**Hand-over note: ball launcher for home table tennis**

I visited a sports brand that sells only online. They want a table-top table tennis ball launcher that serves to one player training alone. Most of their returns are units broken in the parcel or jammed in the first week.

- 20,000 a year. Shop price is about 200 dollars, so they want it ex works near 60.
- Standard 40 mm balls of 2.7 g; at least 80 loaded, served at an adjustable rate of up to 60 a minute.
- Ball speed adjustable from 3 to 30 m/s, with topspin, backspin and sidespin either way.
- It spreads shots by itself over at least 1.2 m of the far end of a 2.74 x 1.525 m table, with narrower spreads available. Height of aim is set by hand, from 20° down to 25° up.
- It mounts on the table's end; tops are 18 to 25 mm thick.
- At every setting it stays within 600 mm long, 320 wide and 400 above the table. Everything together weighs 4 kg at most.
- It runs from a 12 V, 36 W mains adapter. The player controls it from the far end of the table.
- People lean on these things. It takes 50 N down on the outer edge of the ball store, and 30 N down on the muzzle without losing its aim.
- A hand among the balls must not be hurt, and a pinched ball must not be crushed.
- The customer sets it up in ten minutes without tools, and reaches the place where balls are picked up without tools.
- Indoor use, an hour at a stretch.
- The packed carton survives a 0.8 m drop.
- It is sold in Europe, so it must pass the EMC rules, including static discharge at outside connectors.

---

**What a served ball costs**

A 2.7 g ball at 30 m/s carries ½ x 0.0027 x 30² = 1.2 J. At one ball a second that is 1.2 W, so power isn't the difficulty. Surface speed, jams and leaning hands are. Heights below count from the underside of the base.

1. **Two wheels throw the ball.** One wheel ties spin to speed. Three would give every spin without turning the head, but starting at 0.95 A each, with feed and sweep at their limits, they could draw 3.95 A; the adapter gives 3 A. With two, unequal speeds give topspin or backspin, and rolling the head gives sidespin.

2. **Tyres of 52 mm sit directly on the motors.** 30 m/s needs 30 / (π x 0.052) = 184 rev/s, or 11,000 rpm. A 12 V can motor reaches about 11,500 under load, so no gearing is needed. Its 5 mN m there is 6 W, against 0.6 W average per wheel for the balls. The axes are 90 mm apart, which leaves a 38 mm gap. I estimate a nip of 22 to 50 N. At 50 N, 14.6 mm from the motor's bush, the 2.3 mm spindle sees about 610 MPa, so I can't tighten the nip for more grip.

**Getting balls up to the head**

3. **The bowl stands behind the head.** Over the head, gravity would feed it. But the head needs about 108 mm above and below the barrel to pitch and roll, so a 187 mm bowl on top would end near 405 mm, before any chute. Behind it, a four-pocket rotor pushes a queue of balls through a channel and up a column to a barrel at 243 mm.

4. **A worm gear motor of 18 rpm turns the rotor.** Four pockets give 72 balls a minute. I estimate 0.25 N m with clean balls and 0.83 with sticky ones, against 0.6 rated and 1.1 at the current limit.

5. **A clutch protects the ball.** A spring of about 34 N holds the rotor's V grooves on a cross dowel. They should ride over at about 0.9 N m, which is 0.9 / 0.0455 = 20 N on a ball, before the motor reaches its limit. The stirrer above has soft TPU arms that fold at about 2 N.

6. **The bowl twists on.** Its 275 mm rim fits the width limit and it holds 96 balls with its neck. With 50 N on the rim, the bowl tips about the edge of its seat: 50 x 59 / 75 = 39 N, shared by two bayonet lugs.

**Aiming a head that people push**

7. **Only the head sweeps.** Turning the whole robot would swing the bowl and base too; gimbal and head are about 0.42 kg. A crank of 5.2 mm drives a 20 mm lever, giving asin(5.2 / 20) = 15° each way. A reversing motor would need end switches; a crank needs none, which serves the price. The motor's 0.1 N m gives 0.38 N m at mid swing, against a few hundredths for friction and inertia.

8. **Pitch is clamped by a knob.** At 0.35 N m its M4 thread pulls about 440 N. Rubber at 8 mm radius (friction 0.8) holds 2.8 N m; the steel washer acts only through the knob's thread, so it adds less than 0.35. The muzzle load needs 30 x 0.104 = 3.1 N m at the worst pitch, plus 0.2 for the head's weight, so the clamp slips and the aim is lost.

9. **Roll clicks in 30° steps over 90° each way.** A sprung pin drops into grooves in the barrel's flange. Lugs end the travel, so the leads can't wind up.

**Holding on to the table**

10. **One folded steel bracket with two M8 clamp screws.** A hand on the bowl's rear edge acts 234 mm behind the table's edge: 11.7 N m. The clamps stand 15 mm inside the edge, so they carry 780 N. That bends the 80 x 4.76 mm leg with 19 N m, or 63 MPa; tightening would have to reach 4,400 N to make it yield. The plate's two strips beside the jaw's opening are weakest at the front screw holes, where 16 mm is left of each: 10 N m there makes 83 MPa, which S355 steel bears easily. The jaw opens from 15 to 30 mm.

11. **The column hangs on four lugs.** The muzzle load gives 30 x 0.252 = 7.5 N m there. Lugs 60.6 mm apart in height take 62 N each.

**Twelve volts and no sensors**

12. **Every motor runs open loop from a knob.** Current limits of 0.84 A for feed, 0.26 for sweep and 0.95 for each wheel add up to 3 A even when all stall. One switch stops everything.

13. **Leads.** A 3.5 m five-core cable joins the control box. The sweep motor's wires climb in combs behind the duct. The head's lead hangs outside in slack loops and plugs into the base, with surge diodes behind the socket.

**Making it at 20,000 a year**

- ABS, injection moulded: base, deck, feeder cover, column, head, motor caps, spin ring, control box and knobs. The volume pays for the moulds, which form bosses, seats and ducts in the same shot. Deep walls are drafted along their pull.
- PC, moulded: bowl, rotor, exit guide, gimbal and barrel, for toughness. The stirrer is moulded TPU.
- Glass-filled nylon hubs with rubber cured round their rims.
- Stamped steel: bracket, motor plate, sweep rod and ball spring. The bracket's jaw is cut from its own plate.
- Turned: spindle, crank, pitch knob and wheel adapters. Headed: thumb screws and detent pin. The lever is die-cast zinc, and two springs are coiled. The two circuit boards are FR4.
- Bought: motors with gearboxes, adapter, potentiometers, connectors, inserts, clamp screws and standard fasteners.

**Order of assembly**

1. Set the inserts. Fit spindle and dowel to the feed motor, pass them up through the deck's keyhole, then add rotor, clutch spring and guide.
2. Close the base; add feeder cover and stirrer.
3. Push the column shell over the base's lugs.
4. Join gimbal, barrel and sweep drive. With the robot on its side, stand them in the shell, lay in the wires and screw on the cover.
5. Build both head halves with motors and wheels, and close them round the barrel.
6. Plug in the head, add the bracket and twist on the bowl. The control box is built separately.

For service, three thumb screws release the feeder cover, and four screws open the head to its tyres.

**Against the brief**

The changes asked for below aren't in the model that follows yet, and the model can't be released without them.

- Cost: not costed; it must be, against the 60 dollars, before release. Two wheels, the crank, open-loop motors and moulded structure serve it.
- 80 balls: met, 96.
- 60 a minute: to be tested. 72 at full motor speed, about 65 estimated with a full bowl.
- Jams: not shown. Sticky balls need 0.83 N m, above the feed motor's rated 0.6 and close under the clutch's 0.9; the channel's drag must come down.
- 3 to 30 m/s: top speed missed by estimate. The tread runs at 31 m/s, but with slip I estimate 18 to 26 for the ball. The wheel motors must get a thicker spindle, so that the tyres can nip harder, and more speed, since each ball slows a tread that has only 1 m/s to spare; a test has to find the nip that gives 30 m/s and spares the ball, and such motors will weigh and cost more. The low end is to be tested.
- Spins: provided by wheel speeds and roll; their strength is to be tested.
- 1.2 m spread: met, 2 x 2.594 x tan 15° = 1.39 m. Narrower spreads of 11° and 7.5° exist, but changing them means unscrewing the column cover; the buyer must say whether that will do.
- Aim: met, 25° down to 30° up.
- Table tops: met, 15 to 30 mm.
- Size: met at the worst settings, 526 x 275 x 356 mm.
- Mass: met by estimate, 3.3 kg, which leaves 0.7 for heavier wheel motors.
- 12 V, 36 W: met in running, at 0.4 + 0.15 + 2 x 0.7 = 1.95 A; what the new wheel motors draw must still be checked. With all four motors stalled it is to be tested, since the current limits use up the whole 3 A; their tolerance must be worked out first.
- Control from the far end: met, with a 3.5 m cable.
- 50 N on the bowl: to be tested; the bracket bears it by calculation.
- 30 N on the muzzle: missed by calculation, under 3.2 N m against 3.3, and heavier wheel motors will add to the load. The pitch clamp needs a larger rubber washer or a stronger pull, then a test.
- Hands and pinched balls: to be tested, at the 2 N and 20 N above.
- Set-up without tools: met by twist, clamp screws and plugs; the ten minutes are to be tested.
- Reaching the pick-up: met for the open well. Missed for the channel under the guide, which needs a screwdriver: the guide's three screws must give way to fasteners that open by hand and fit the 4 mm under the feeder cover.
- One hour's running, carton drop and EMC: to be tested. The carton must first be designed, and the power jack needs a surge diode too.

One more weak spot: a clutch in the sweep motor yields when the head is knocked sideways at mid swing. At the ends of the swing, crank and rod stand in line and it can't. The lever must get a slip of its own, or the drive be shown to bear the knock.

design.py (build123d, millimetres) builds the pieces and their assembly, and ends with product, the parts list, where each made piece names the folder of its shop programs. Its other words: bodies: what moves as one, the first standing still; joins: how the copies of a body hold; joints: a tree, each at 0 in the pose drawn; after: joints that move first; holds_by: the pair that keeps a setting, or hand, or load; loose: taken away before the rest moves; stops: copies that meet at the end of a range; loops: pins that close a linkage; followers: pushed along until they touch; springs: their two ends; cables: drawn only; order: each copy with the way it comes from, and how far; show: about six seconds of the product at work; stands: false if it is held, hung or bolted down; mounted: what a wall, door or bench holds; comes_out: pulls right out; bends: pressed aside as the other moves; yearly: how many are made in a year; spec: the ratings, loads, sizes and flows of such a product; drives: what moves each axis; tools: tool points with their payload. Part 1 of 3:

FILE: design.py
"""A star rotor under the bowl pushes a queue of balls along a channel and up the column, through a gimbal
that a crank swings from side to side, into a head that is pitched and rolled by hand.
Heights count from the underside of the base, y from the rising duct; the muzzle points to -y."""

from functools import cache
from math import acos, asin, atan2, copysign, cos, degrees, dist, hypot, radians, sin, sqrt, tan

from build123d import *


# Mouldings and fasteners
WALL, THIN, DRAFT = 2.4, 2.0, 0.6
PILOT, CLEAR, WELL, BOSS = 2.4, 3.2, 5.9, 6.2  # for ST2.9 and M3 screws
SMALL_PILOT, SMALL_CLEAR, SMALL_WELL = 1.7, 2.4, 4.6  # for ST2.2 screws
M3_INSERT, M4_INSERT = (4, 4), (5, 6)  # diameter and length
BALL, DUCT = 40, 21.5  # ITTF 40 mm ball; half the width of its way
STAND = 110

# Base; its y counts from the feeder's axis
FEEDER_Y = 204
BASE_HALF, BASE_FRONT, BASE_CORNER, BASE_REAR, BASE_REAR_HALF = 87, -122, 41, 99, 29
BASE_DRAFT, SEAM, LID, LID_EDGE = 2, 53, 67, 4.5
COLLAR_R, NOSE_HALF, LEDGE, RIM, NOSE_TOP, RING_TOP = 84, 36.5, 92.4, 98.5, 101, 110
THUMB_SCREWS = [(-31, -108), (31, -108), (0, 88.5)]
BASE_SCREWS = [((-70, -76), 46), ((70, -76), 46), ((-42, 40), 33), ((42, 40), 33)]  # place, height of the joint
BRACKET_SCREWS = [(x, y) for y in (-66, 14) for x in (-55.5, 55.5)]
PEGS, PEG_D = [(-25, 14), (25, 14)], 8
LUG_Y, LUG_Z, LUG_IN, LUG_OUT, LUG_HALF = 76, (33.2, 93.8), 22.8, 27.4, 3.8  # the column's hold on the base
MOUTH = 29  # half the opening in the base behind the column
SOCKET_X, SOCKET_Y, SOCKET_BOARD_Z, SOCKET_W, SOCKET_H = -57, BASE_FRONT + 0.7, 52.4, 12, 11  # USB type B
SOCKET_BOARD, SOCKET_POSTS = (-73.5, -32, -118.5, -84), [(-69.3, -106), (-61, -89)]
BASE_HEADERS = {"control": (-44, -89, 5), "feed": (-41, -99, 2), "sweep": (-41, -109, 2)}  # JST XH: x, y, poles
BUSH_AT, BUSH_NECK = (-50, 78), 9  # the control cable's way in
BOARD = 1.6

# Feeder
ORBIT, CHANNEL_HALF, CHANNEL_BEND, CHANNEL_ANGLE, WELL_FLOOR = 45.5, 22.2, 60, 25, 47.5
POCKETS, ROTOR_R, ROTOR_FOOT, ROTOR_TOP, TIP_R = 4, 65, 51, 74, (6, 20)  # a land's pushing tip is the rounder one
SPINDLE_D, SPINDLE_FLAT, SPINDLE_SHOULDER, SPINDLE_TOP, SPINDLE_HUB = 8, 2.6, 66.5, 127, 15
SPINDLE_BORE, SET_SCREW_Z, CLIP_GROOVE, CLIP = 13, 54.5, 6, 0.7  # the clip is a DIN 6799 6
DOWEL_D, DOWEL_L, DOWEL_Z = 4, 32, 69.8  # an ISO 2338 pin across the spindle drives the rotor
CLUTCH_GROOVES, CLUTCH_FLANK, CLUTCH_LIFT, ROTOR_HUB, ROTOR_EDGE = 3, 45, 1.2, (12.8, 86), 3  # the rotor's hub: diameter and top
CLUTCH_SPRING, CLUTCH_FITTED, CLUTCH_FREE, CLUTCH_WASHER = (12, 1.2, 5), 16, 26, (16, 8.4, 1.6)  # the spring: outside, wire and active coils; it presses with 34 N
FEED_SHAFT, FEED_FLAT, FEED_SHAFT_L = 6, 2.5, 16.5
FEED_MOTOR_HOLES = [(x, y) for y in (-9, 24) for x in (-9, 9)]  # 370 worm gearbox, M3 at 18 x 33
GUIDE_SCREWS, GUIDE_R, PEEL_R = [(-40, -78), (-25, -90), (74.5, -4)], 76, 26.2
GUIDE_EDGE, ROOF_HALF, ROOF_END, SCOOP, SCOOP_L, SCOOP_DROP = 5, 25.5, -116, (12, 66), 7, 3.2
STIRRER_R, STIRRER_FOOT, STIRRER_Z, STIRRER_H, ARMS, ARM_D = 55, 107, 137, 4.5, 3, (5.6, 4)  # the arms pass over the second layer of balls; their diameter at the axis and at the tip

# Bowl
BOWL_WALL = [(74.3, RING_TOP), (81.3, 165), (122, 181.5), (133.7, 282)]  # radius and height at the corners of its outside
BOWL_BLENDS, BOWL_RIM_R, BOWL_RIM, BOWL_BEAD = (20, 28), 137.5, 3.4, (75.6, 3.5)  # the bead at its foot: radius and height
SPIGOT_R, BAYONET_R, BAYONET_W, BAYONET_TURN, BAYONET_SLOT = 70.5, 73.6, 30, 32, 13.5  # the last: half the angle of a lug's way in
CATCH_D, CATCH, CATCH_ANGLE = 4, 0.5, 12.9  # a round catch behind each lug, and how far it springs the bowl's neck
BALLS_IN_BOWL = 89

# Column
HEIGHT, FRONT, BACK, OVERHANG = 310, -25, 33, -51
FOOT_CREASE, FOOT_FRONT, FOOT_NOSE, CHIN, STEP, SHOULDER, TOP_BACK = 38, -17, 23, (198, 191), 215, 270, 14
FRONT_HALF, FOOT_HALF, BOX_HALF, TOP_HALF = 25, 15.4, 34.5, 23.5
SPREAD, BOX_TAPER = 0.08, -0.05  # how the half width grows rearward, below and above the step
BEND_R, DUCT_Z, UPPER_BEND_R, BARREL_Z = 80, 68, 42, 243
BEND_AT, UPPER_BEND_AT = (BEND_R, DUCT_Z + BEND_R), (-UPPER_BEND_R, BARREL_Z - UPPER_BEND_R)
GROOVE_FLAT, GROOVE_SLOPE = 4, 0.6
GROOVE_END, HUB_RELIEF = 1.7, 0.5  # the wall that ends the groove at the base; depth of the recess in the front wall for the sweep lever's hub
WINDOW, LEFT_OUT = 27.2, -36  # half the window's height; where the draft of the column starts
COLUMN_SCREWS = [(9, 302.5), (-41, 282.5), (25.8, 205.5), (-43, 205.5), (-17.6, 107.5), (8.4, 30)]
BOSS_TIES = [(60, 2.4), (180, 4.6), (0, 2), (180, 2.7), (180, 2.2)]  # way to the nearest wall, and how far the boss is cored toward it
COLUMN_JOINT, RIB_END, DUCT_RIB, DUCT_END = -16, -12, 2.5, 83  # the last: how far roof and rails follow the upper bend
WIRE_X, WIRE_Y, WIRE_SLOT, WIRE_BENDS, WIRE_HEIGHTS, PLUG_Z = -9, 29.6, 1.5, (245, 210), (150, 266), 242  # the sweep motor's wires run behind the duct: their combs' angles and heights

# Sweep drive
SWEEP_Y, SWEEP_POSE = -UPPER_BEND_R, 13
PIN_D, TOP_PIN_D, PIN_CORE, SQUARE, SQUARE_H, SQUARE_DRAFT, SEAT_DEEP = 6, 10, 3.6, 7.2, 4.8, 1.5, 7  # the gimbal's journals; the upper ends in a square for the lever
CRANK_RADII, LEVER_R, ROD_L, LEVER_ANGLE = (5.2, 3.9, 2.6), 20, 25, 45  # 15, 11 or 7.5 degrees each way; the lever's angle from +x at mid swing
LEVER_Z, ARM, LEVER_HUB, ROD_T, PLATE_Z, PLATE_T = 273.1, 3.5, 12.6, 1.52, 289.6, 1.21
CRANK_DISC, CRANK_HUB, CRANK_FLOOR, CRANK_THREAD, CRANK_SET_Z = (17, 6.5), (10.4, 10.6), 6.2, 4.3, 8.3  # the first two: diameter and height of the top
STUD_D, STUD_H, PLATE_HALF, COMB_Y, COMB_TIP, SWEEP_SHAFT, SWEEP_FLAT, SWEEP_HOLES = 5, 2, 21.5, (-22, -2), 9, 4, 1.5, 8
CRANK_R = CRANK_RADII[0]

# Gimbal and barrel; distances ahead count from the pitch axis
PIVOT, GIMBAL_HALF, GIMBAL_H, GIMBAL_BACK, EAR_R, EAR_IN, EAR_OUT = 33, 28, 26.2, 4.5, 10, 25.7, 27.7
PITCH_UP, PITCH_DOWN, ROLL = 30, 25, 90
TAB, TAB_BACK, PIVOT_BUSH, KNOB_WASHER = 3.7, 6.5, (5, 2.5), (16, 4.3, 1.25)
FRICTION, FRICTION_SQUEEZE, PAD_RECESS, INSERT_FLANGE = (19, 13, 0.8), 0.1, 0.2, (15, 1.2)  # the pitch clamp: outside, bore and thickness of its rubber washer
CHEEK_MARKS, CHEEK_MARK_D = [(-12, s * 19.5) for s in (-1, 1)], 6
THROAT, FUNNEL, RAIL, RAIL_RISE, RAIL_W, RAIL_RAMP, FINGER = 22.5, 1.5, 21.1, 0.4, 2, 5.5, PIVOT - 3.5  # the ball's way through the gimbal; the lower rail ends in a finger
BELL, FINGER_SLOT = (0.8, 12), 8.2  # depth and length of the barrel's bell mouth
NOTCH = [(10.5, 7.4 - PIVOT), (16, -PIVOT - 10)]  # in the gimbal's top and bottom, where the barrel's tube swings
TUBE_R, BORE_R, TUBE_END, FLANGE_R, FLANGE = 23.7, 21.3, 45.5, 30.2, (13.8, 16.8)
DETENT_R, DETENT_STEP, DETENT_DEPTH, DETENT_RAMP, SADDLE, SADDLE_Z = 28, 30, 1.25, 35, (17.6, 19.4), 25
DETENT_NOSE, DETENT_COLLAR, DETENT_TAIL = (3, 4), (4.6, 1), (2.4, 11)  # diameter and length
LEAF_T, LEAF_W, LEAF_BEND, LEAF_SEAT, LEAF_SCREW_Z = 0.3, 5, 1.2, FLANGE[1] + 2, -27.4
LEAF = [(LEAF_SEAT + LEAF_T / 2, -30.2), (LEAF_SEAT + LEAF_T / 2, -22.9), (43, -21.6), (51.5, -16.3)]  # ahead and up

# Head
COLLAR_OUT, COLLAR, BODY_R, MUZZLE, MUZZLE_BORE = 33.5, (11, 29.5), 28, 100.5, 22
WHEEL_AT, WHEEL_Z, CASE_R, CASE_TOP, CASE_HALF, HEAD_EAR = 64, 45, 29.5, 78, 17, 44.5
HEAD_RIBS, RIB_CREST, RIB_TIP = (33.5, 45, 78.5, 88), 34.5, 34.5
BLOCK_BACK, BLOCK_HALF, BLOCK_H, BEAD_R, BEAD = 91, 19, 34, 30.3, (88, 95)
HEAD_SCREWS = [(-t, s * z) for t, z in ((20, 36), (95.8, 29.4)) for s in (1, -1)]
CAN_R, CAN_SEAM, CAN_END, CAP_SCREW, CAP_LUG, LUG_BLEND = 17, 42, 61, 19.5, 10, 3
RING_T, RING_R = 1.2, 28.5
MOTOR_D, MOTOR_L, MOTOR_HOLES, MOTOR_SHAFT = 27.7, 32.6, 8, 2.3  # 365 can motor
MOTOR_SPINDLE, MOTOR_KNURL = 12, (2.38, 8.5)  # how far the spindle stands out; diameter and length of its straight knurl
TYRE_D, TYRE_W, HUB_D, HUB_W, ADAPTER_AF, ADAPTER = 52, 14, 40, 11, 6.35, (-3, 13)  # the tyres leave a gap of 38

# Table bracket, for tops of 15 to 30 mm
STEEL, STEEL_BEND, BRACKET_HALF, BRACKET_FRONT, TABLE_EDGE, BRACKET_REAR = 4.76, 7, 66, 84.5, 104, 236
TONGUE_HALF, TONGUE_END, JAW_HALF, JAW_SLOT, JAW_END, JAW_Z, CLAMP_X, CLAMP_Y = 16, 46, 40, 5, 76, -47.3, 24, 89
TABLE, NUT_H, PAD_H, SHEET_K = 22, 6.5, 6, 0.43

# Control box
BOX_L, BOX_W, BOX_SEAM, BOX_H, BOX_AT = 134, 72, 8, 22, (-10, -110)
POTS, BOX_SCREWS = [(x, -11) for x in (-45, -15, 15, 45)], [(x, y) for y in (-26, 26) for x in (-57.5, 57.5)]
JACK_X, BOX_BUSH_X, BOX_HEADER, POT_H, POT_SHAFT, KNOB_D, KNOB_H, KNOB_SEAT = 40, -38, (-38, 3), 12, 6, 20, 15, 5.5


def polar(r, angle, centre=(0, 0)):
    return centre[0] + r * cos(radians(angle)), centre[1] + r * sin(radians(angle))


def slope(angle):
    return tan(radians(angle))


def level(z):
    return Plane.XY.offset(z)


def across(x):
    return Plane.YZ.offset(x)


def ahead(t):
    return Plane.XZ.offset(t)


def outline(corners, radius=0):
    """A sketch through corners (u, v), or (u, v, radius) where one has a radius of its own."""
    with BuildSketch() as sketch:
        with BuildLine():
            Polyline([c[:2] for c in corners], close=True)
        make_face()
        for c in corners:
            if r := c[2] if len(c) > 2 else radius:
                fillet(sketch.vertices().sort_by_distance(c[:2])[0], r)
    return sketch.sketch


def mirrored(half):
    return half + [(-c[0], *c[1:]) for c in reversed(half)]


def rectangle(u0, u1, v0, v1, radius=0):
    return outline([(u0, v0), (u1, v0), (u1, v1), (u0, v1)], radius)


def arc_band(centre, r0, r1, a0, a1):
    with BuildSketch() as sketch:
        with BuildLine():
            inner, outer = CenterArc(centre, r0, a0, a1 - a0), CenterArc(centre, r1, a0, a1 - a0)
            Line(inner @ 0, outer @ 0)
            Line(inner @ 1, outer @ 1)
        make_face()
    return sketch.sketch


def link(length, width):
    with BuildSketch() as sketch:
        with Locations((length / 2, 0)):
            SlotCenterToCenter(length, width)
    return sketch.sketch


def flatted(d, flat):
    """The section of a shaft with one flat, which faces +x."""
    with BuildSketch() as sketch:
        Circle(d / 2)
        with Locations((flat + d / 2, 0)):
            Rectangle(d, d, mode=Mode.SUBTRACT)
    return sketch.sketch


def drafted(sketch, plane, height, draft=DRAFT):
    """The sketch, laid on a plane and extruded (backward if height is negative), narrowing as it goes."""
    solid = Solid.extrude(sketch.face(), (0, 0, height))
    if draft:
        solid = solid.draft(solid.faces().sort_by(Axis.Z)[1:-1], Plane.XY, draft if height > 0 else -draft)
    return solid.moved(plane.location)


def raise_from(sketch, plane, height, draft=DRAFT, mode=Mode.ADD):
    add(drafted(sketch, plane, height, draft), mode=mode)


def sink_from(sketch, plane, depth, draft=DRAFT):
    raise_from(sketch, plane, depth, draft, Mode.SUBTRACT)


def cones(spots, d, plane, height, draft):
    way = plane.z_dir * (1 if height > 0 else -1)
    feet = [Plane(plane.from_local_coords(spot), x_dir=plane.x_dir, z_dir=way) for spot in spots]
    return [Solid.make_cone(d / 2, d / 2 - abs(height) * slope(draft), abs(height), f) if draft else Solid.make_cylinder(d / 2, abs(height), f) for f in feet]


def posts(spots, d, plane, height, draft=DRAFT, mode=Mode.ADD):
    """Round bosses, of diameter d where they stand on the plane."""
    add(cones(spots, d, plane, height, draft), mode=mode)


def holes(spots, d, plane, depth, draft=0):
    posts(spots, d, plane, depth, draft, Mode.SUBTRACT)


def pilots(spots, plane, depth, d=PILOT):
    """For screws that form their own thread."""
    holes(spots, d, plane, depth, 0.52)


def turned(profile, mode=Mode.ADD):
    """Revolves corners (radius, z) about the z axis."""
    revolve(Plane.XZ * outline(profile), Axis.Z, mode=mode)


AXIS = [(0, 0)]


# Base and feeder


def base_outline(inset=0.0):
    half = [(BASE_HALF, BASE_FRONT, 17), (BASE_HALF, BASE_CORNER, 10), (BASE_REAR_HALF, BASE_REAR, 10)]
    with BuildSketch() as sketch:
        add(outline(mirrored(half)))
        if inset:
            offset(amount=-inset)
    return sketch.sketch


def collar_outline(inset=0.0):
    """The round collar with its blunt nose."""
    touch = degrees(atan2(BASE_FRONT, NOSE_HALF) + acos(COLLAR_R / hypot(NOSE_HALF, BASE_FRONT)))
    x, y = polar(COLLAR_R - inset, touch)
    front = BASE_FRONT + inset
    half = x - (y - front) * slope(-touch)
    with BuildSketch() as sketch:
        with BuildLine():
            Polyline((-x, y), (-half, front), (half, front), (x, y))
            ThreePointArc((x, y), (0, COLLAR_R - inset), (-x, y))
        make_face()
    return sketch.sketch


CHANNEL_BEND_AT = (CHANNEL_BEND, (CHANNEL_BEND * cos(radians(CHANNEL_ANGLE)) - CHANNEL_BEND - ORBIT) / sin(radians(CHANNEL_ANGLE)))


def channel_point(side, along):
    """A point beside the middle of the exit channel, so far along from where it leaves the balls' orbit."""
    return polar(along, -90 - CHANNEL_ANGLE, polar(ORBIT + side, -CHANNEL_ANGLE))


def well_outline(half, front):
    """The well, and the channel that leaves it on a tangent and bends into the column's duct."""
    bend = CHANNEL_BEND_AT
    outer, inner = (polar(CHANNEL_BEND + s * half, 180 - CHANNEL_ANGLE, bend) for s in (-1, 1))
    touch, wedge = channel_point(half, 0), channel_point(-half, sqrt((ORBIT + half) ** 2 - (ORBIT - half) ** 2))
    with BuildSketch() as sketch:
        with BuildLine():
            Polyline((-half, bend[1]), (-half, BASE_FRONT - 8), (half, BASE_FRONT - 8), (half, bend[1]))
            RadiusArc((half, bend[1]), outer, CHANNEL_BEND - half)
            Line(outer, touch)
            ThreePointArc(touch, (0, ORBIT + half), wedge)
            Line(wedge, inner)
            RadiusArc(inner, (-half, bend[1]), -CHANNEL_BEND - half)
        make_face()
        fillet(sketch.vertices().sort_by_distance(wedge)[0], 4 - (half - CHANNEL_HALF))
        add(rectangle(-50, 50, front - 20, front), mode=Mode.SUBTRACT)
    return sketch.sketch


def column_lugs(z, way):
    """Two lugs with M3 inserts, over which the column is pushed; way is the direction in which they narrow."""
    y = LUG_Y - FEEDER_Y
    for s in (-1, 1):
        raise_from(rectangle(*sorted((s * LUG_IN, s * LUG_OUT)), y - LUG_HALF, BASE_FRONT + 2.2), level(z - way * LUG_HALF), way * 2 * LUG_HALF)
        holes([(y, z)], M3_INSERT[0], across(s * (LUG_OUT + 1)), -s * 7)


def bush_plane():
    """The cut-off rear corner at the seam; the normal points out."""
    return Plane((*BUSH_AT, SEAM - BUSH_NECK / 2), x_dir=(-1, -1, 0), z_dir=(-1, 1, 0))


def base_notches():
    """For the ball's channel, the head socket and the cable bush."""
    return [
        drafted(rectangle(-MOUTH, MOUTH, BASE_FRONT - 12, BASE_FRONT + 6), level(SEAM + 3), LUG_Z[0] + LUG_HALF - SEAM - 3),
        drafted(rectangle(SOCKET_X - 6.4, SOCKET_X + 6.4, BASE_FRONT - 5, BASE_FRONT + 6), level(SEAM + 3), SOCKET_BOARD_Z - SOCKET_H - SEAM - 3.2),
        drafted(rectangle(-4.7, 4.7, -6, 6), Plane((*BUSH_AT, SEAM + 3), x_dir=(1, 1, 0)), -BUSH_NECK - 3),
    ]


@cache
def make_base_box():
    with BuildPart() as part:
        raise_from(base_outline(), level(SEAM), -SEAM, BASE_DRAFT)
        fillet(part.faces().sort_by(Axis.Z)[0].edges(), 1.5)
        raise_from(base_outline(WALL / 2 + 0.05), level(SEAM), 2)  # the lip that locates the deck
        sink_from(base_outline(WALL - 0.05), level(SEAM + 2), WALL - SEAM - 2, BASE_DRAFT)
        for spot, joint in BASE_SCREWS:  # screw wells from below
            posts([spot], 12, level(1), joint - 1, 1)
            holes([spot], 7.8, level(0), joint - WALL, 1)
            holes([spot], CLEAR, level(joint), -WALL)
        posts(BRACKET_SCREWS, 10, level(1), 8)
        holes(BRACKET_SCREWS, M4_INSERT[0], level(0), M4_INSERT[1] + 0.8)
        posts(PEGS, PEG_D - 0.2, level(0), -2.5, 3)
        holes(PEGS, PEG_D - 4.2, level(WALL), -3, 1)
        column_lugs(LUG_Z[0], -1)
        add(base_notches(), mode=Mode.SUBTRACT)
    return part.part


def deck_opening():
    return drafted(rectangle(-MOUTH, MOUTH, BASE_FRONT - 12, BASE_FRONT + 8), level(SEAM - 1), LEDGE - WALL - SEAM + 1)


@cache
def make_feeder_deck():
    under, floor = LEDGE - WALL, WELL_FLOOR - WALL
    with BuildPart() as room:
        raise_from(base_outline(WALL), level(SEAM), LID - WALL - SEAM, BASE_DRAFT)
        fillet(room.faces().sort_by(Axis.Z)[-1].edges(), LID_EDGE - WALL)
    with BuildPart() as part:
        raise_from(base_outline(), level(SEAM), LID - SEAM, BASE_DRAFT)
        fillet(part.faces().sort_by(Axis.Z)[-1].edges(), LID_EDGE)
        raise_from(collar_outline(), level(SEAM), RIM - SEAM, BASE_DRAFT)
        posts(THUMB_SCREWS[2:], 12.6, level(LID - 1), RIM - LID + 1, 1)
        raise_from(rectangle(-5, 5, COLLAR_R - 3, THUMB_SCREWS[2][1]), level(LID - 1), RIM - LID + 1, 1)
        add(room.part, mode=Mode.SUBTRACT)
        sink_from(base_outline(WALL / 2 - 0.1), level(SEAM), 2.3, BASE_DRAFT)
        sink_from(collar_outline(WALL), level(SEAM), under - SEAM, BASE_DRAFT)
        holes(THUMB_SCREWS[2:], 8.4, level(LID - WALL), under - LID + WALL, 1)
        sink_from(collar_outline(WALL + 1.4), level(RIM), LEDGE - RIM, 1)
        add(deck_opening(), mode=Mode.SUBTRACT)
        raise_from(well_outline(CHANNEL_HALF + WALL - 0.1, BASE_FRONT + 1.6), level(under), floor - under, 0.8)
        sink_from(well_outline(CHANNEL_HALF, BASE_FRONT - 4), level(RIM), WELL_FLOOR - RIM, 0.8)
        posts(THUMB_SCREWS[:2], 9.4, level(LEDGE), RIM - LEDGE)
        holes(THUMB_SCREWS, M4_INSERT[0], level(RIM), -M4_INSERT[1] - 0.7)
        posts(GUIDE_SCREWS, BOSS, level(under), -8)
        pilots(GUIDE_SCREWS, level(LEDGE), -8.6)
        holes(AXIS, SPINDLE_HUB + 1, level(WELL_FLOOR), -WALL)  # a keyhole: the motor goes in from below with its spindle and dowel fitted
        sink_from(rectangle(-DOWEL_L / 2 - 1, DOWEL_L / 2 + 1, -DOWEL_D / 2 - 0.5, DOWEL_D / 2 + 0.5, 1), level(WELL_FLOOR), -WALL)
        holes(FEED_MOTOR_HOLES, CLEAR, level(WELL_FLOOR), -WALL)
        for spot, joint in BASE_SCREWS:
            root = LID - WALL if joint > floor else floor
            posts([spot], BOSS + 0.4, level(root), joint - root)
            pilots([spot], level(joint), root - joint - 0.2)
        posts(SOCKET_POSTS, BOSS, level(LID - WALL), SOCKET_BOARD_Z + BOARD - LID + WALL)
        pilots(SOCKET_POSTS, level(SOCKET_BOARD_Z + BOARD), 10.4)
        column_lugs(LUG_Z[1], 1)
    return part.part


@cache
def make_feeder_cover():
    """Roofs the channel, and carries the bowl on a ring with a bayonet lip."""
    inset = (RIM - SEAM) * slope(BASE_DRAFT)
    r, lip, bore = COLLAR_R - inset, RING_TOP - WALL, SPIGOT_R + 0.3
    with BuildPart() as part:
        raise_from(collar_outline(inset), level(RIM), NOSE_TOP - RIM, BASE_DRAFT)
        posts(THUMB_SCREWS[2:], 11.5, level(RIM), NOSE_TOP - RIM, 1)
        raise_from(rectangle(-5.2, 5.2, r - 2, THUMB_SCREWS[2][1]), level(RIM), NOSE_TOP - RIM, 1)
        turned([(bore, NOSE_TOP), (r - 0.2, NOSE_TOP), (r - 0.5, RING_TOP, 5), (bore + 0.1, RING_TOP)])
        turned([(0, RIM), (r - WALL, RIM), (r - WALL - 0.3, lip, 2.6), (0, lip)], Mode.SUBTRACT)
        for angle in (0, 180):
            sink_from(arc_band((0, 0), bore - 2, BAYONET_R + 0.3, angle + BAYONET_TURN - BAYONET_SLOT, angle + BAYONET_TURN + BAYONET_SLOT), level(RING_TOP), -WALL, 0)
        for angle in (60, 130, 240, 310):  # ribs that centre it in the deck's rim
            raise_from(rectangle(GUIDE_R - 0.9, r - 1.9, -0.9, 0.9), Plane((0, 0, lip + 0.3), x_dir=polar(1, angle)), RIM - lip - 0.3)
            raise_from(rectangle(GUIDE_R - 0.8, r - WALL - 0.1, -0.8, 0.8), Plane((0, 0, RIM), x_dir=polar(1, angle)), -2.5, 3)
        for angle in (0, 180):  # the bayonet's stops, shut and open, and its catches
            shut, opened, catch = (Plane((0, 0, lip), x_dir=polar(1, angle + turn)) for turn in (0, BAYONET_TURN + BAYONET_SLOT, CATCH_ANGLE))
            raise_from(rectangle(bore + 0.6, r - 2.2, -BAYONET_W / 2 - 2, -BAYONET_W / 2 - 0.1), shut, -4)
            raise_from(rectangle(bore + 0.6, r - 2.2, 0.1, 2), opened, -4)
            posts([(BAYONET_R - CATCH + CATCH_D / 2, 0)], CATCH_D, catch, -3)
            raise_from(rectangle(BAYONET_R + CATCH_D / 2, r - 2.2, -0.9, 0.9), catch, -3)
        holes(THUMB_SCREWS, 4.5, level(NOSE_TOP), RIM - NOSE_TOP)
    return part.part


def bowl_wall(inset=0.0):
    """Corners of the bowl's wall, with their radii, so far in from its outside."""
    lines = []
    for a, b in zip(BOWL_WALL, BOWL_WALL[1:]):
        lean = (b[0] - a[0]) / (b[1] - a[1])
        lines.append((a[0] - lean * a[1] - inset * hypot(1, lean), lean))
    heights = [RING_TOP, *((q[0] - p[0]) / (p[1] - q[1]) for p, q in zip(lines, lines[1:])), BOWL_WALL[-1][1]]
    radii = (0, BOWL_BLENDS[0] + inset, BOWL_BLENDS[1] - inset, 0)
    return [(r0 + lean * z, z, radius) for (r0, lean), z, radius in zip(lines + lines[-1:], heights, radii)]


BOWL_FOOT, LUG_FOOT = LEDGE + THIN + 0.8, RING_TOP - WALL - 2.6  # the neck runs on down to the guide, and leaves no ledge for a ball to catch under


@cache
def make_bowl():
    outside, inside, top = bowl_wall(), bowl_wall(WALL), BOWL_WALL[-1][1]
    rim = [(outside[-1][0] - 0.4, top - BOWL_RIM, 1), (BOWL_RIM_R, top - BOWL_RIM, 1), (BOWL_RIM_R - 0.2, top, 1.5), (inside[-1][0], top, 1)]
    funnel = [(inside[0][0] + 0.6, RING_TOP + 4.7), (SPIGOT_R - 2.1, RING_TOP + 1), (SPIGOT_R - 2.4, BOWL_FOOT)]
    bead_r, bead_h = BOWL_BEAD
    bead = [(bead_r - 0.1, RING_TOP, 0.5), (bead_r, RING_TOP + bead_h - 0.8, 0.8), (outside[0][0] + 0.45, RING_TOP + bead_h)]
    with BuildPart() as part:
        turned([(SPIGOT_R - 0.2, BOWL_FOOT), (SPIGOT_R, RING_TOP), *bead, *outside[1:-1], *rim, inside[2], inside[1], *funnel])
        with BuildPart() as lugs:  # bayonet lugs
            turned([(SPIGOT_R - 1, LUG_FOOT), (BAYONET_R, LUG_FOOT), (BAYONET_R, RING_TOP - WALL - 0.45), (SPIGOT_R - 1, RING_TOP - WALL - 0.25)])
            raise_from(rectangle(-90, 90, -BAYONET_W / 2, BAYONET_W / 2), level(LUG_FOOT), 5, 0, Mode.INTERSECT)
    return part.part


def star(inset):
    """Each pocket runs out into a small round ahead of the ball and a large one behind it, which eases the ball into the channel."""
    pocket = (ORBIT - 1, 0)
    turns = [s * degrees(acos((pocket[0] ** 2 + (ROTOR_R - r) ** 2 - (DUCT + r) ** 2) / (2 * pocket[0] * (ROTOR_R - r)))) for s, r in zip((-1, 1), TIP_R)]
    rims = [polar(ROTOR_R - inset, a) for a in (*turns, turns[0] + 360 / POCKETS)]
    mouths = [Vector(pocket) + (Vector(polar(ROTOR_R - r, a)) - Vector(pocket)).normalized() * (DUCT + inset) for r, a in zip(TIP_R, turns)]
    with BuildSketch() as sketch:
        with BuildLine():
            with BuildLine(mode=Mode.PRIVATE) as quarter:
                RadiusArc(rims[0], mouths[0], inset - TIP_R[0])
                ThreePointArc(mouths[0], (pocket[0] - DUCT - inset, 0), mouths[1])
                RadiusArc(mouths[1], rims[1], inset - TIP_R[1])
                RadiusArc(rims[1], rims[2], inset - ROTOR_R)
            add([edge.rotate(Axis.Z, k * 360 / POCKETS) for k in range(POCKETS) for edge in quarter.edges()])
        make_face()
    return sketch.sketch


def clutch_groove():
    """The dowel bears on both flanks of this section."""
    apex, top = DOWEL_Z + DOWEL_D / 2 / cos(radians(CLUTCH_FLANK)), ROTOR_TOP - THIN
    return outline(mirrored([((apex - z) / slope(CLUTCH_FLANK), z) for z in (DOWEL_Z, top)]))


@cache
def make_feed_rotor():
    """One ball a pocket; the lands between keep the queue from running back.
    A spring holds its grooves down on the dowel. At about 0.9 N m they ride over it, and the rotor drops back into the next groove, which frees a pinched ball."""
    land = DOWEL_Z + DOWEL_D / 2 - CLUTCH_LIFT
    with BuildPart(mode=Mode.PRIVATE) as room:
        raise_from(star(THIN), level(ROTOR_FOOT), ROTOR_TOP - ROTOR_FOOT - THIN, 1)
        fillet(room.faces().sort_by(Axis.Z)[-1].edges(), ROTOR_EDGE - THIN)
    with BuildPart() as part:
        raise_from(star(0), level(ROTOR_FOOT), ROTOR_TOP - ROTOR_FOOT, 1)
        fillet(part.faces().sort_by(Axis.Z)[-1].edges(), ROTOR_EDGE)
        add(room.part, mode=Mode.SUBTRACT)
        posts(AXIS, DOWEL_L + 2, level(ROTOR_TOP - 1), land - ROTOR_TOP + 1)
        for k in range(CLUTCH_GROOVES):
            groove = Plane.YZ.rotated((0, 0, k * 180 / CLUTCH_GROOVES))
            sink_from(clutch_groove(), groove.offset(-DOWEL_L / 2 - 2), DOWEL_L + 4, 0)
        posts(AXIS, ROTOR_HUB[0], level(ROTOR_TOP), ROTOR_HUB[1] - ROTOR_TOP)
        holes(AXIS, SPINDLE_D + 0.2, level(ROTOR_HUB[1]), land - ROTOR_HUB[1], -0.52)
    return part.part


@cache
def make_clutch_spring():
    d, wire, _ = CLUTCH_SPRING
    with BuildPart() as part:
        posts(AXIS, d, level(0), CLUTCH_FITTED, 0)
        holes(AXIS, d - 2 * wire, level(0), CLUTCH_FITTED)
    return part.part


def scoop_plane():
    """Across the guide's leading edge: x points against the balls that ride on the rotor, y up, z outward."""
    return Plane((*polar(SCOOP[1], GUIDE_EDGE), LEDGE), x_dir=polar(1, GUIDE_EDGE + 90), z_dir=polar(1, GUIDE_EDGE))


SCOOP_TOP = [(0, THIN), (SCOOP_L, 1 - SCOOP_DROP)]


@cache
def make_exit_guide():
    """Shields the front of the well and roofs the channel; its lip holds back the balls that ride on the rotor until a pocket is free, and the wall under it peels each ball out of its pocket."""
    side, drop = PEEL_R - ORBIT, ROTOR_TOP + CLUTCH_LIFT + 0.8 - LEDGE
    with BuildPart() as part:
        with BuildSketch() as plate:
            add(arc_band((0, 0), 11, GUIDE_R, -128, GUIDE_EDGE))
            add(outline([(-46, -56), (-46, -82), (-ROOF_HALF, -102), (-ROOF_HALF, ROOF_END), (ROOF_HALF, ROOF_END), (ROOF_HALF, -102), (50, -56)]))
            with Locations(GUIDE_SCREWS[2]):
                Circle(4)
        raise_from(plate.sketch, level(LEDGE), THIN, 0)
        raise_from(outline([(-1.5, 0), (-1.5, THIN), *SCOOP_TOP, (SCOOP_L, -SCOOP_DROP), (SCOOP_L - 2, -SCOOP_DROP)]), scoop_plane(), SCOOP[0] - SCOOP[1], 0)
        reach = sqrt((ROTOR_R + 0.5) ** 2 - PEEL_R**2)
        peel = [channel_point(side, reach), channel_point(side, 0), channel_point(side - 3, -9), channel_point(side - 3 - THIN, -8.4), channel_point(side - THIN, 0.3), channel_point(side - THIN, reach)]
        raise_from(outline([(*p, 6 * (i in (1, 4))) for i, p in enumerate(peel)]), level(LEDGE), drop)
        holes(GUIDE_SCREWS, CLEAR, level(LEDGE), THIN)
    return part.part


STIRRER_HUB, STIRRER_WELL = SPINDLE_D + 6, 8


@cache
def make_stirrer():
    """Turns with the spindle and keeps the balls from bridging in the bowl's neck. Its arms are soft, and fold away from a trapped ball or a hand at about 2 N."""
    root, tip = (d / 2 for d in ARM_D)
    arm = outline([(0, 0), (0, root), (STIRRER_R, tip, 0.75 * tip), (STIRRER_R, 0)])
    with BuildPart() as part:
        for height in (STIRRER_FOOT - STIRRER_Z, STIRRER_H):
            posts(AXIS, STIRRER_HUB, level(STIRRER_Z), height)
        for k in range(ARMS):
            radial = Plane((0, 0, STIRRER_Z), x_dir=polar(1, k * 360 / ARMS))
            revolve(radial * arm, Axis(radial.origin, radial.x_dir))
        sink_from(flatted(SPINDLE_D + 0.4, SPINDLE_FLAT + 0.2), level(STIRRER_FOOT), SPINDLE_TOP - STIRRER_FOOT, 0.52)
        holes(AXIS, STIRRER_WELL, level(STIRRER_Z + STIRRER_H), SPINDLE_TOP + THIN - STIRRER_Z - STIRRER_H, DRAFT)
        holes(AXIS, 3.4, level(SPINDLE_TOP), THIN)
    return part.part


CLIP_Z, CLIP_SLOT, FLAT_FOOT, SPINDLE_THREAD, LEAD_IN = ROTOR_HUB[1] + CLUTCH_FITTED + CLUTCH_WASHER[2], 0.75, STIRRER_FOOT - 1, 7, 0.3
SPINDLE_FOOT = WELL_FLOOR - WALL + FEED_SHAFT_L - SPINDLE_BORE  # it seats on the end of the motor's shaft


def drilled(z, d, depth, drill, drill_depth, spot=(0, 0)):
    """A reamed or tapped hole along z, with the drill's point beyond it."""
    point = drill_depth + copysign(drill / 2 / slope(59), depth)
    profile = outline([(0, 0), (d / 2 + LEAD_IN, 0), (d / 2, copysign(LEAD_IN, depth)), (d / 2, depth), (drill / 2, depth), (drill / 2, drill_depth), (0, point)])
    revolve(Pos(*spot, z) * (Plane.XZ * profile), Axis((*spot, z), (0, 0, 1)), mode=Mode.SUBTRACT)


@cache
def make_feed_spindle():
    r, hub = SPINDLE_D / 2, SPINDLE_HUB / 2
    groove = [(r, CLIP_Z), (CLIP_GROOVE / 2, CLIP_Z), (CLIP_GROOVE / 2, CLIP_Z + CLIP_SLOT), (r, CLIP_Z + CLIP_SLOT)]
    with BuildPart() as part:
        turned([(0, SPINDLE_FOOT), (hub - 0.5, SPINDLE_FOOT), (hub, SPINDLE_FOOT + 0.5), (hub, SPINDLE_SHOULDER), (r, SPINDLE_SHOULDER), *groove, (r, SPINDLE_TOP - 0.5), (r - 0.5, SPINDLE_TOP), (0, SPINDLE_TOP)])
        sink_from(rectangle(SPINDLE_FLAT, 10, -10, 10), level(FLAT_FOOT), SPINDLE_TOP - FLAT_FOOT, 0)
        drilled(SPINDLE_FOOT, FEED_SHAFT, SPINDLE_BORE, FEED_SHAFT - 0.2, SPINDLE_BORE + 1)  # reamed for the motor's shaft
        drilled(SPINDLE_TOP, 3, -SPINDLE_THREAD, 2.5, -SPINDLE_THREAD - 2)  # M3
        holes([(0, SET_SCREW_Z)], M4, across(0), hub)  # M4
        holes([(0, DOWEL_Z)], DOWEL_D, across(-r), SPINDLE_D)  # reamed
    return part.part


THUMB_D, THUMB_H, THUMB_L, HEAD_EDGE = 11, 9.5, 8, 0.6
M4, M4_PITCH, ROLLED_NECK, RELIEF = 4, 0.7, (3.55, 0.7), (3, 1.3)  # a neck's diameter and length


def knurled_screw(d, height, shank, neck, lead):
    """A knurled head on z = 0, and its M4 thread below."""
    r, t, n = d / 2, M4 / 2, neck[0] / 2
    tip = [(t - lead, -shank), (t, lead - shank)] if lead else [(t, -shank)]
    turned([(0, -shank), *tip, (t, -neck[1]), (n, -neck[1]), (n, 0), (r, 0), (r, height - HEAD_EDGE), (r - HEAD_EDGE, height), (0, height)])


@cache
def make_thumb_screw():
    with BuildPart() as part:
        knurled_screw(THUMB_D, THUMB_H, THUMB_L, ROLLED_NECK, 0)
    return part.part


# Column

REAR = FEEDER_Y + BASE_FRONT - 0.05


def column_profile(inset=0.0):
    """The column seen from the side; with an inset it runs on past the base's front, where the column is open."""
    top, lean = DUCT_Z + BACK, slope(BASE_DRAFT)
    rear = [(REAR + 15, 0), (REAR + 15, top)] if inset else [(REAR + SEAM * lean, 0), (REAR, SEAM), (REAR + (top - SEAM) * lean, top)]
    with BuildSketch() as sketch:
        with BuildLine():
            Polyline((BACK, BEND_AT[1]), (BACK, SHOULDER + 2), (TOP_BACK, HEIGHT), (OVERHANG, HEIGHT), (OVERHANG, CHIN[0]), (FRONT, CHIN[1]), (FRONT, FOOT_NOSE), (FOOT_FRONT, 0), *rear, (BEND_R, top))
            RadiusArc((BEND_R, top), (BACK, BEND_AT[1]), BEND_R - BACK)
        make_face()
        for corner, radius in (((FRONT, CHIN[1]), 2), ((FRONT, FOOT_NOSE), 8), ((BACK, SHOULDER + 2), 8)):
            fillet(sketch.vertices().sort_by_distance(corner)[0], radius)
        if inset:
            offset(amount=-inset, kind=Kind.INTERSECTION)
        else:
            fillet(sketch.vertices().sort_by_distance((REAR, SEAM))[0], 300)
            for corner in ((TOP_BACK, HEIGHT), (OVERHANG, HEIGHT), (OVERHANG, CHIN[0]), (FOOT_FRONT, 0)):
                fillet(sketch.vertices().sort_by_distance(corner)[0], 1.5)
    return sketch.sketch


@cache
def column_prism(inset=0.0):
    return drafted(column_profile(inset), across(LEFT_OUT), -2 * LEFT_OUT)


@cache
def flank(inset=0.0, side=1):
    """All that lies within the column's right side (left: side = -1): its facets, the step, and the groove along the duct."""
    far, deep = -60, DUCT + WALL + 0.1 - inset
    foot, top = (FRONT_HALF - FOOT_HALF) / FOOT_CREASE, (BOX_HALF - TOP_HALF) / (HEIGHT - SHOULDER)
    x = FRONT_HALF - inset + SPREAD * (-90 - FRONT)
    lower = outline([(far, -40), (x - foot * (FOOT_CREASE + 40), -40), (x, FOOT_CREASE), (x, STEP + 15), (far, STEP + 15)])
    x = BOX_HALF - inset + BOX_TAPER * (-90 - OVERHANG)
    upper = outline([(far, 186), (x - 6, 186), (x, STEP - 2), (x, SHOULDER), (x - top * 80, SHOULDER + 80), (far, SHOULDER + 80)])
    wide = GROOVE_FLAT + 14 / GROOVE_SLOPE
    section = level(BEND_AT[1]) * outline([(deep, -GROOVE_FLAT), (deep + 14, -wide), (deep + 14, wide), (deep, GROOVE_FLAT)])
    with BuildPart() as groove:
        extrude(section, STEP + 20 - BEND_AT[1])
        revolve(section, Axis((0, *BEND_AT), (1, 0, 0)), 93)
        split(bisect_by=Plane((deep, REAR - WALL + min(inset, GROOVE_END) - 0.5, 0), z_dir=(0.05, -1, 0)))
    with BuildPart() as box:
        extrude(ahead(90) * upper, 128 * hypot(1, BOX_TAPER), dir=(BOX_TAPER, 1, 0))
        sink_from(outline([(-22 - inset, STEP + 1 + inset), (-37 - inset, 170), (60, 170), (60, STEP + 1 + inset)]), across(36), -16, 8)
    with BuildPart() as part:
        extrude(ahead(90) * lower, 215, dir=(SPREAD, 1, 0))
        add(groove.part, mode=Mode.SUBTRACT)
        add(box.part)
    return part.part if side > 0 else part.part.mirror(Plane.YZ)


def on_side(s, x):
    return across(s * x)


SEATS = [(BARREL_Z - WINDOW - WALL / 2, FRONT - 2.5, PIN_D + 0.25), (BARREL_Z + WINDOW + WALL / 2, SWEEP_Y + 10, TOP_PIN_D + 0.25)]  # the gimbal's: height, rear edge and bore


def side_fittings(s, mode):
    """What shell and cover both carry inside: ribs for the gimbal's seats, a guide rail in the upper bend, combs for the motor plate, pads for the base's lugs.
    The shell's seats and combs are the deep ones: the sweep drive stands in them by itself while the cover is off."""
    wall, front = on_side(s, 36), OVERHANG + (1 if s > 0 else WALL + 0.5)
    for z, back, bore in SEATS:
        raise_from(rectangle(front, back, z - 1.55, z + 1.55), wall, -s * (35.95 + s * SEAT_DEEP), 0.55, mode)
        if s < 0:  # a tongue that shuts the shell's slot
            raise_from(rectangle(SWEEP_Y - 0.35 * bore, SWEEP_Y + 0.35 * bore, z - 1.25, z + 1.25), across(-SEAT_DEEP - 1), SEAT_DEEP, 1, mode)
    raise_from(arc_band(UPPER_BEND_AT, UPPER_BEND_R - 1, UPPER_BEND_R + 1, 14, DUCT_END), wall, s * (DUCT - 36), DRAFT, mode)
    for y in COMB_Y:
        low, high, tip = PLATE_Z - 0.05, PLATE_Z + PLATE_T + 0.1, COMB_TIP if s > 0 else PLATE_HALF - 3.5
        comb = [(36, low - 4), (tip, low - 3), (tip, low - 0.4), (PLATE_HALF + 0.2, low + 0.05), (PLATE_HALF + 0.2, high - 0.05), (tip, high + 0.4), (tip, high + 3), (36, high + 4)]
        add(drafted(outline([(s * x, z) for x, z in comb]), ahead(-y - 1), 2, 0) & drafted(rectangle(y - 1, y + 1, 270, 305), wall, -s * 30), mode=mode)
    posts([(LUG_Y, z) for z in LUG_Z], 9, wall, s * (LUG_OUT - 36), DRAFT, mode)


def side_holes(s):
    holes([(LUG_Y, z) for z in LUG_Z], WELL + 0.1, on_side(s, 36), s * (LUG_OUT + THIN - 36), DRAFT)
    holes([(LUG_Y, z) for z in LUG_Z], CLEAR + 0.2, on_side(s, LUG_OUT - 1), s * 4)
    for z, _, bore in SEATS:
        holes([(0, SWEEP_Y)], bore, level(z - 2), 4)
        if s > 0:
            sink_from(rectangle(SWEEP_Y - bore / 2, SWEEP_Y + bore / 2, z - 2, z + 2), across(0), -SEAT_DEEP - 0.1, -3)


def rear_wall(thickness):
    """The duct's wall toward the bowl, from the lower bend to the end of the upper one."""
    with BuildSketch() as sketch:
        add(arc_band(BEND_AT, BEND_R - DUCT - thickness + 0.3, BEND_R - DUCT + 0.3, 180, 256))
        add(rectangle(DUCT - 0.3, DUCT + thickness - 0.3, BEND_AT[1], UPPER_BEND_AT[1]))
        add(arc_band(UPPER_BEND_AT, UPPER_BEND_R + DUCT - 0.3, UPPER_BEND_R + DUCT + thickness - 0.3, 0, DUCT_END))
    return sketch.sketch


def duct_ribs():
    """The outer and the inner wall of the ball's way."""
    raise_from(arc_band(BEND_AT, BEND_R + DUCT - 0.3, BEND_R + DUCT + DUCT_RIB - 0.3, 203, 270.8), across(36), RIB_END - 36, 0.52, Mode.SUBTRACT)
    raise_from(rear_wall(DUCT_RIB), across(36), RIB_END - 36, 0.52, Mode.SUBTRACT)


WIRE_COMBS = [(*polar(BEND_R - WIRE_Y, angle, BEND_AT), angle - 180) for angle in WIRE_BENDS] + [(WIRE_Y, z, 0) for z in WIRE_HEIGHTS]  # place, and way to the back wall
WIRE_BOSS = COLUMN_SCREWS[2]  # the wires pass behind it
SPIGOTS = [spot for spot in COLUMN_SCREWS if spot != WIRE_BOSS]


def comb_plane(x, y, z, way):
    return Plane((x, y, z), x_dir=(0, *polar(1, way)), z_dir=(1, 0, 0))


def column_window():
    half = [(OVERHANG - 5, WINDOW + 0.4), (FRONT - 2, WINDOW + 0.4), (FRONT - 2, WINDOW - 2), (SWEEP_Y, WINDOW - 2)]  # it spares the duct's roof and rail
    return drafted(outline([(y, BARREL_Z + z) for y, z in half + [(y, -z) for y, z in reversed(half)]]), across(LEFT_OUT), -2 * LEFT_OUT) & flank(WALL)


@cache
def make_column_shell():
    ties = [(comb_plane(36, *spot, way), reach) for spot, (way, reach) in zip(COLUMN_SCREWS, BOSS_TIES)]
    with BuildPart() as slots:  # for the sweep motor's wires
        for comb in (*WIRE_COMBS, (WIRE_Y, WIRE_BOSS[1], 0)):
            raise_from(rectangle(-WIRE_SLOT / 2 - 0.1, 3, -5, 5), comb_plane(COLUMN_JOINT - 1, *comb), WIRE_X + 2.5 - COLUMN_JOINT)
        add(column_prism(WALL), mode=Mode.INTERSECT)
    with BuildPart() as room:
        add(column_prism(WALL))
        add(flank(WALL), mode=Mode.INTERSECT)
        raise_from(rectangle(OVERHANG + WALL - HUB_RELIEF, SWEEP_Y, LEVER_Z - 0.7, LEVER_Z + SQUARE_H + 0.9), across(LEFT_OUT), LEVER_HUB / 2 - LEFT_OUT)
        duct_ribs()
        for comb in WIRE_COMBS:
            sink_from(rectangle(-7.4, 2.5, -1.15, 1.15), comb_plane(36, *comb), RIB_END - 36, 0.52)
        side_fittings(1, Mode.SUBTRACT)
        posts(COLUMN_SCREWS, 8.4, across(36), COLUMN_JOINT - 36, 0.52, Mode.SUBTRACT)
        for tie, _ in ties:
            sink_from(rectangle(0, 9, -3.9, 3.9), tie, -39 - WALL, 0.52)
        add(slots.part)
    with BuildPart() as part:
        add(column_prism())
        add(flank(), mode=Mode.INTERSECT)
        add(flank(WALL, -1), mode=Mode.INTERSECT)
        add(room.part, mode=Mode.SUBTRACT)
        add(column_window(), mode=Mode.SUBTRACT)
        for tie, reach in ties:
            sink_from(link(reach, 4.8), tie, -39, 0.52)
        holes(COLUMN_SCREWS[len(ties):], 4.8, across(36), -39, 0.52)
        pilots(COLUMN_SCREWS, across(COLUMN_JOINT), 11.6)
        holes(SPIGOTS, 5.4, across(COLUMN_JOINT), 1.3, 3)
        side_holes(1)
    return part.part


@cache
def make_column_cover():
    with BuildPart() as fittings:
        side_fittings(-1, Mode.ADD)
        posts(COLUMN_SCREWS, 9.2, across(-36), 36 + COLUMN_JOINT)
        posts(SPIGOTS, 5.2, across(COLUMN_JOINT), 1.1, 3)
        for comb in WIRE_COMBS:  # fingers that shut the wires' slots
            raise_from(rectangle(-5, 2.5, -1.1, 1.1), comb_plane(-36, *comb), 35.8 + RIB_END)
        add(column_prism(WALL + 0.1), mode=Mode.INTERSECT)
    with BuildPart() as room:
        add(flank(WALL, -1))
        add(fittings.part, mode=Mode.SUBTRACT)
    with BuildPart() as part:
        add(column_prism())
        add(flank(0, -1), mode=Mode.INTERSECT)
        add(room.part, mode=Mode.SUBTRACT)
        holes(COLUMN_SCREWS, WELL + 0.3, across(-36), 36 + COLUMN_JOINT - WALL, DRAFT)
        holes(COLUMN_SCREWS, CLEAR - 0.1, across(COLUMN_JOINT + 2), -5)
        side_holes(-1)
    return part.part


# Sweep drive

CRANK_AT = polar(ROD_L, LEVER_ANGLE + 90, polar(sqrt(LEVER_R**2 - CRANK_R**2), LEVER_ANGLE, (0, SWEEP_Y)))
LEVER_PIN = polar(LEVER_R, LEVER_ANGLE + SWEEP_POSE, (0, SWEEP_Y))
SPAN = dist(CRANK_AT, LEVER_PIN)
CRANK_POSE = degrees(atan2(LEVER_PIN[1] - CRANK_AT[1], LEVER_PIN[0] - CRANK_AT[0]) + acos((CRANK_R**2 + SPAN**2 - ROD_L**2) / (2 * CRANK_R * SPAN)))

CRANK_PIN = polar(CRANK_R, CRANK_POSE, CRANK_AT)
ROD_POSE = degrees(atan2(LEVER_PIN[1] - CRANK_PIN[1], LEVER_PIN[0] - CRANK_PIN[0]))
STUD_FOOT, STUD_TOP = LEVER_Z + ARM, LEVER_Z + ARM + STUD_H
ROD_W, ROD_HOLE = 9.5, STUD_D + 0.2


CRANK_HOLES = [polar(r, k * 120) for k, r in enumerate(CRANK_RADII)]


def square(grow=0.0):
    """The end of the gimbal's upper journal, which carries and clocks the lever."""
    with BuildSketch() as sketch:
        Rectangle(SQUARE + 2 * grow, SQUARE + 2 * grow)
        chamfer(sketch.vertices(), 0.7)
    return sketch.sketch


@cache
def make_sweep_lever():
    """Pressed on the gimbal's square; the column's screw boss stands over it. A push on the head slips the clutch in the gear motor, ahead of the crank, so the sweep keeps its middle."""
    with BuildPart() as part:
        raise_from(link(LEVER_R, 8), level(0), ARM, 1.5)
        posts(AXIS, LEVER_HUB, level(0), SQUARE_H, 1.5)
        sink_from(square(-0.03), level(0), SQUARE_H, SQUARE_DRAFT)
        sink_from(square(LEAD_IN), level(0), 0.5, 45)
        holes([(LEVER_R, 0)], 3, level(0), ARM)  # M3
    return part.part


@cache
def make_sweep_crank():
    """The width of the sweep is set by the hole that the rod's screw stands in."""
    (d, disc), (hub, top), bore = CRANK_DISC, CRANK_HUB, SWEEP_SHAFT / 2
    outside = [(0, 0), (d / 2, 0), (d / 2, disc - LEAD_IN), (d / 2 - LEAD_IN, disc), (hub / 2, disc), (hub / 2, top - LEAD_IN), (hub / 2 - LEAD_IN, top)]
    with BuildPart() as part:
        turned([*outside, (bore + LEAD_IN, top), (bore, top - LEAD_IN), (bore, CRANK_FLOOR), (0, CRANK_FLOOR)])  # it seats on the end of the motor's shaft
        for spot in CRANK_HOLES:  # M3, for the rod's screw
            drilled(0, 3, CRANK_THREAD, 2.5, CRANK_THREAD + 0.8, spot)
        holes([(0, CRANK_SET_Z)], 3, ahead(0), hub / 2)  # M3, for the set screw
    return part.part


@cache
def make_sweep_rod():
    with BuildPart() as part:
        extrude(link(ROD_L, ROD_W), ROD_T)
        holes([(0, 0), (ROD_L, 0)], ROD_HOLE, level(0), ROD_T)
    return part.part


PLATE_SIDE = [(PLATE_HALF, COMB_Y[0] - 4), (PLATE_HALF, COMB_Y[0] + 1.1), (PLATE_HALF + 1.8, COMB_Y[0] + 1.1), (PLATE_HALF + 1.8, COMB_Y[1] - 1.1), (PLATE_HALF, COMB_Y[1] - 1.1), (PLATE_HALF, COMB_Y[1] + 4)]
PLATE_OUTLINE = mirrored([(x, y, 0.6) for x, y in PLATE_SIDE])
PLATE_BORE, PLATE_HOLE = SWEEP_SHAFT + 3, 2.7
PLATE_SCREWS = [(CRANK_AT[0], CRANK_AT[1] + s * SWEEP_HOLES) for s in (-1, 1)]


@cache
def make_motor_plate():
    with BuildPart() as part:
        extrude(outline(PLATE_OUTLINE), PLATE_T)
        holes([CRANK_AT], PLATE_BORE, level(0), PLATE_T)
        holes(PLATE_SCREWS, PLATE_HOLE, level(0), PLATE_T)
    return part.part


# Gimbal, barrel and head

GIMBAL_IN = GIMBAL_H - 2.55  # half the height inside, at the front edges
PIN_SHOULDER, PIN_FOOT, EAR_HOLES = LEVER_Z - BARREL_Z, -GIMBAL_H - 4.6, (PIVOT_BUSH[0] + 0.2, M4 + 0.2)


def stop_edge(angle):
    """The front edge of the gimbal's top or bottom wall, which the head's collar meets at that pitch."""
    height, collar = GIMBAL_H - (PIVOT - GIMBAL_BACK - 1) * slope(DRAFT), COLLAR[0] + 12.5 * slope(DRAFT)
    return -PIVOT + (height * sin(radians(angle)) - collar) / cos(radians(angle))


def funnel():
    """The gimbal's hole, which gathers the ball from the column at any sweep."""
    with BuildPart(mode=Mode.PRIVATE) as hole:
        turned([(0, GIMBAL_BACK), (THROAT + FUNNEL, GIMBAL_BACK), (THROAT, GIMBAL_BACK + FUNNEL), (THROAT, GIMBAL_BACK + THIN), (0, GIMBAL_BACK + THIN)])
    return hole.part.moved(Location(ahead(0)))


def rail(angle, inner, end):
    """It rises from the gimbal's hole, at that angle from +x, and carries the ball on toward the barrel."""
    start, outer = GIMBAL_BACK + THIN - 0.5, GIMBAL_H - 1 if angle % 180 else EAR_OUT - 1
    radial = Plane((0, 0, 0), x_dir=(cos(radians(angle)), 0, sin(radians(angle))), z_dir=(0, -1, 0))
    ramp = outline([(THROAT + 0.1, start), (inner, start + RAIL_RAMP), (inner, end), (outer, end), (outer, start)])
    side = Plane(radial.y_dir * RAIL_W, x_dir=radial.x_dir, z_dir=-radial.y_dir)
    return drafted(rectangle(inner - 0.05, outer, -RAIL_W / 2, RAIL_W / 2), radial.offset(start), end - start) & drafted(ramp, side, 2 * RAIL_W, 0)


@cache
def make_gimbal():
    reach, wall = PIVOT + EAR_R + 1, GIMBAL_BACK + THIN
    grow = (EAR_R + 1) * slope(DRAFT)
    with BuildSketch() as cheeks:
        with BuildLine():
            up, down = (stop_edge(PITCH_UP), GIMBAL_IN - 0.5), (stop_edge(PITCH_DOWN), 0.5 - GIMBAL_IN)
            nose = [polar(EAR_R, a, (-PIVOT, 0)) for a in (125, 180, 235)]
            Polyline(nose[0], up, (up[0], 30), (0, 30), (0, -30), (down[0], -30), down, nose[2])
            ThreePointArc(*nose)
        make_face()
    with BuildPart() as part:
        raise_from(rectangle(-GIMBAL_HALF, GIMBAL_HALF, -GIMBAL_H, GIMBAL_H, 1.5), ahead(GIMBAL_BACK), reach - GIMBAL_BACK)
        sink_from(rectangle(-EAR_IN - grow, EAR_IN + grow, -GIMBAL_IN - 0.16, GIMBAL_IN + 0.16, 1), ahead(reach), wall - reach)
        raise_from(cheeks.sketch, across(-30), 60, 0, Mode.INTERSECT)
        add(funnel(), mode=Mode.SUBTRACT)
        sink_from(outline(mirrored(NOTCH)), level(-30), 60, 0)
        add([rail(0, RAIL, PIVOT - EAR_R - 0.5), rail(180, RAIL, PIVOT - EAR_R - 0.5), rail(270, RAIL - RAIL_RISE, FINGER)])
        for s, pin in ((-1, PIN_D), (1, TOP_PIN_D)):  # tabs and thrust collars on the sweep axis
            tab = drafted(outline(mirrored([(11.5, -GIMBAL_BACK - FUNNEL), (6.5, TAB_BACK, 5.5)])), level(s * GIMBAL_H), -s * 5, 0)
            add(tab & drafted(rectangle(-12, 12, s * (GIMBAL_H - 0.02), s * (GIMBAL_H - TAB + 0.5)), ahead(GIMBAL_BACK + FUNNEL), -14))
            posts(AXIS, pin + 2.2, level(s * (GIMBAL_H - 0.5)), s * (WINDOW - GIMBAL_H + (0.35 if s > 0 else 0.45)), 0)
        for end in (0.5 - TAB_BACK, -NOTCH[0][1] - 1.5):  # the upper rail carries on the bend's roof
            raise_from(rectangle(-RAIL_W / 2, RAIL_W / 2, RAIL + RAIL_RISE, GIMBAL_H - 1), ahead(wall), end - wall)
        posts(AXIS, PIN_D, level(-GIMBAL_H), PIN_FOOT + GIMBAL_H, 0)
        posts(AXIS, TOP_PIN_D, level(GIMBAL_H), PIN_SHOULDER - GIMBAL_H, 0)
        raise_from(square(), Plane((0, 0, PIN_SHOULDER), x_dir=polar(1, LEVER_ANGLE)), SQUARE_H, SQUARE_DRAFT)
        holes(AXIS, PIN_CORE, level(PIN_SHOULDER + SQUARE_H), GIMBAL_H - PIN_SHOULDER - SQUARE_H, 1)
        for s, d in zip((-1, 1), EAR_HOLES):
            holes([(-PIVOT, 0)], d, on_side(s, 30), -s * 6)
            holes(CHEEK_MARKS, CHEEK_MARK_D, on_side(s, GIMBAL_HALF), -s * 0.4, 10)  # round dimples in the cheek's corners
    return part.part


PAD, MOUTH_AT = EAR_IN - 0.1, 4  # half the barrel's width; where its tube begins above and below
FRICTION_SEAT, INSERT_SEAT = EAR_IN - FRICTION[2] + FRICTION_SQUEEZE, BORE_R + INSERT_FLANGE[1]


def bell():
    """The barrel's mouth widens, so that the ball meets a slope and no edge at any pitch."""
    depth, length = BELL
    with BuildPart(mode=Mode.PRIVATE) as mouth:
        turned([(0, -EAR_R - 1), (BORE_R + depth + 0.2, -EAR_R - 1), (BORE_R + depth, MOUTH_AT), (BORE_R, MOUTH_AT + length), (0, MOUTH_AT + length)])
        raise_from(rectangle(-BORE_R, BORE_R, -30, 30), level(MOUTH_AT + length), -30, -DRAFT, Mode.INTERSECT)
    return mouth.part.moved(Location(ahead(0)))


def insert_seat():
    """The floor of the recess for the knob insert's flange; it opens rearward."""
    return Plane((INSERT_SEAT, 0, 0), x_dir=(slope(DRAFT), 1, 0), z_dir=(1, -slope(DRAFT), 0))
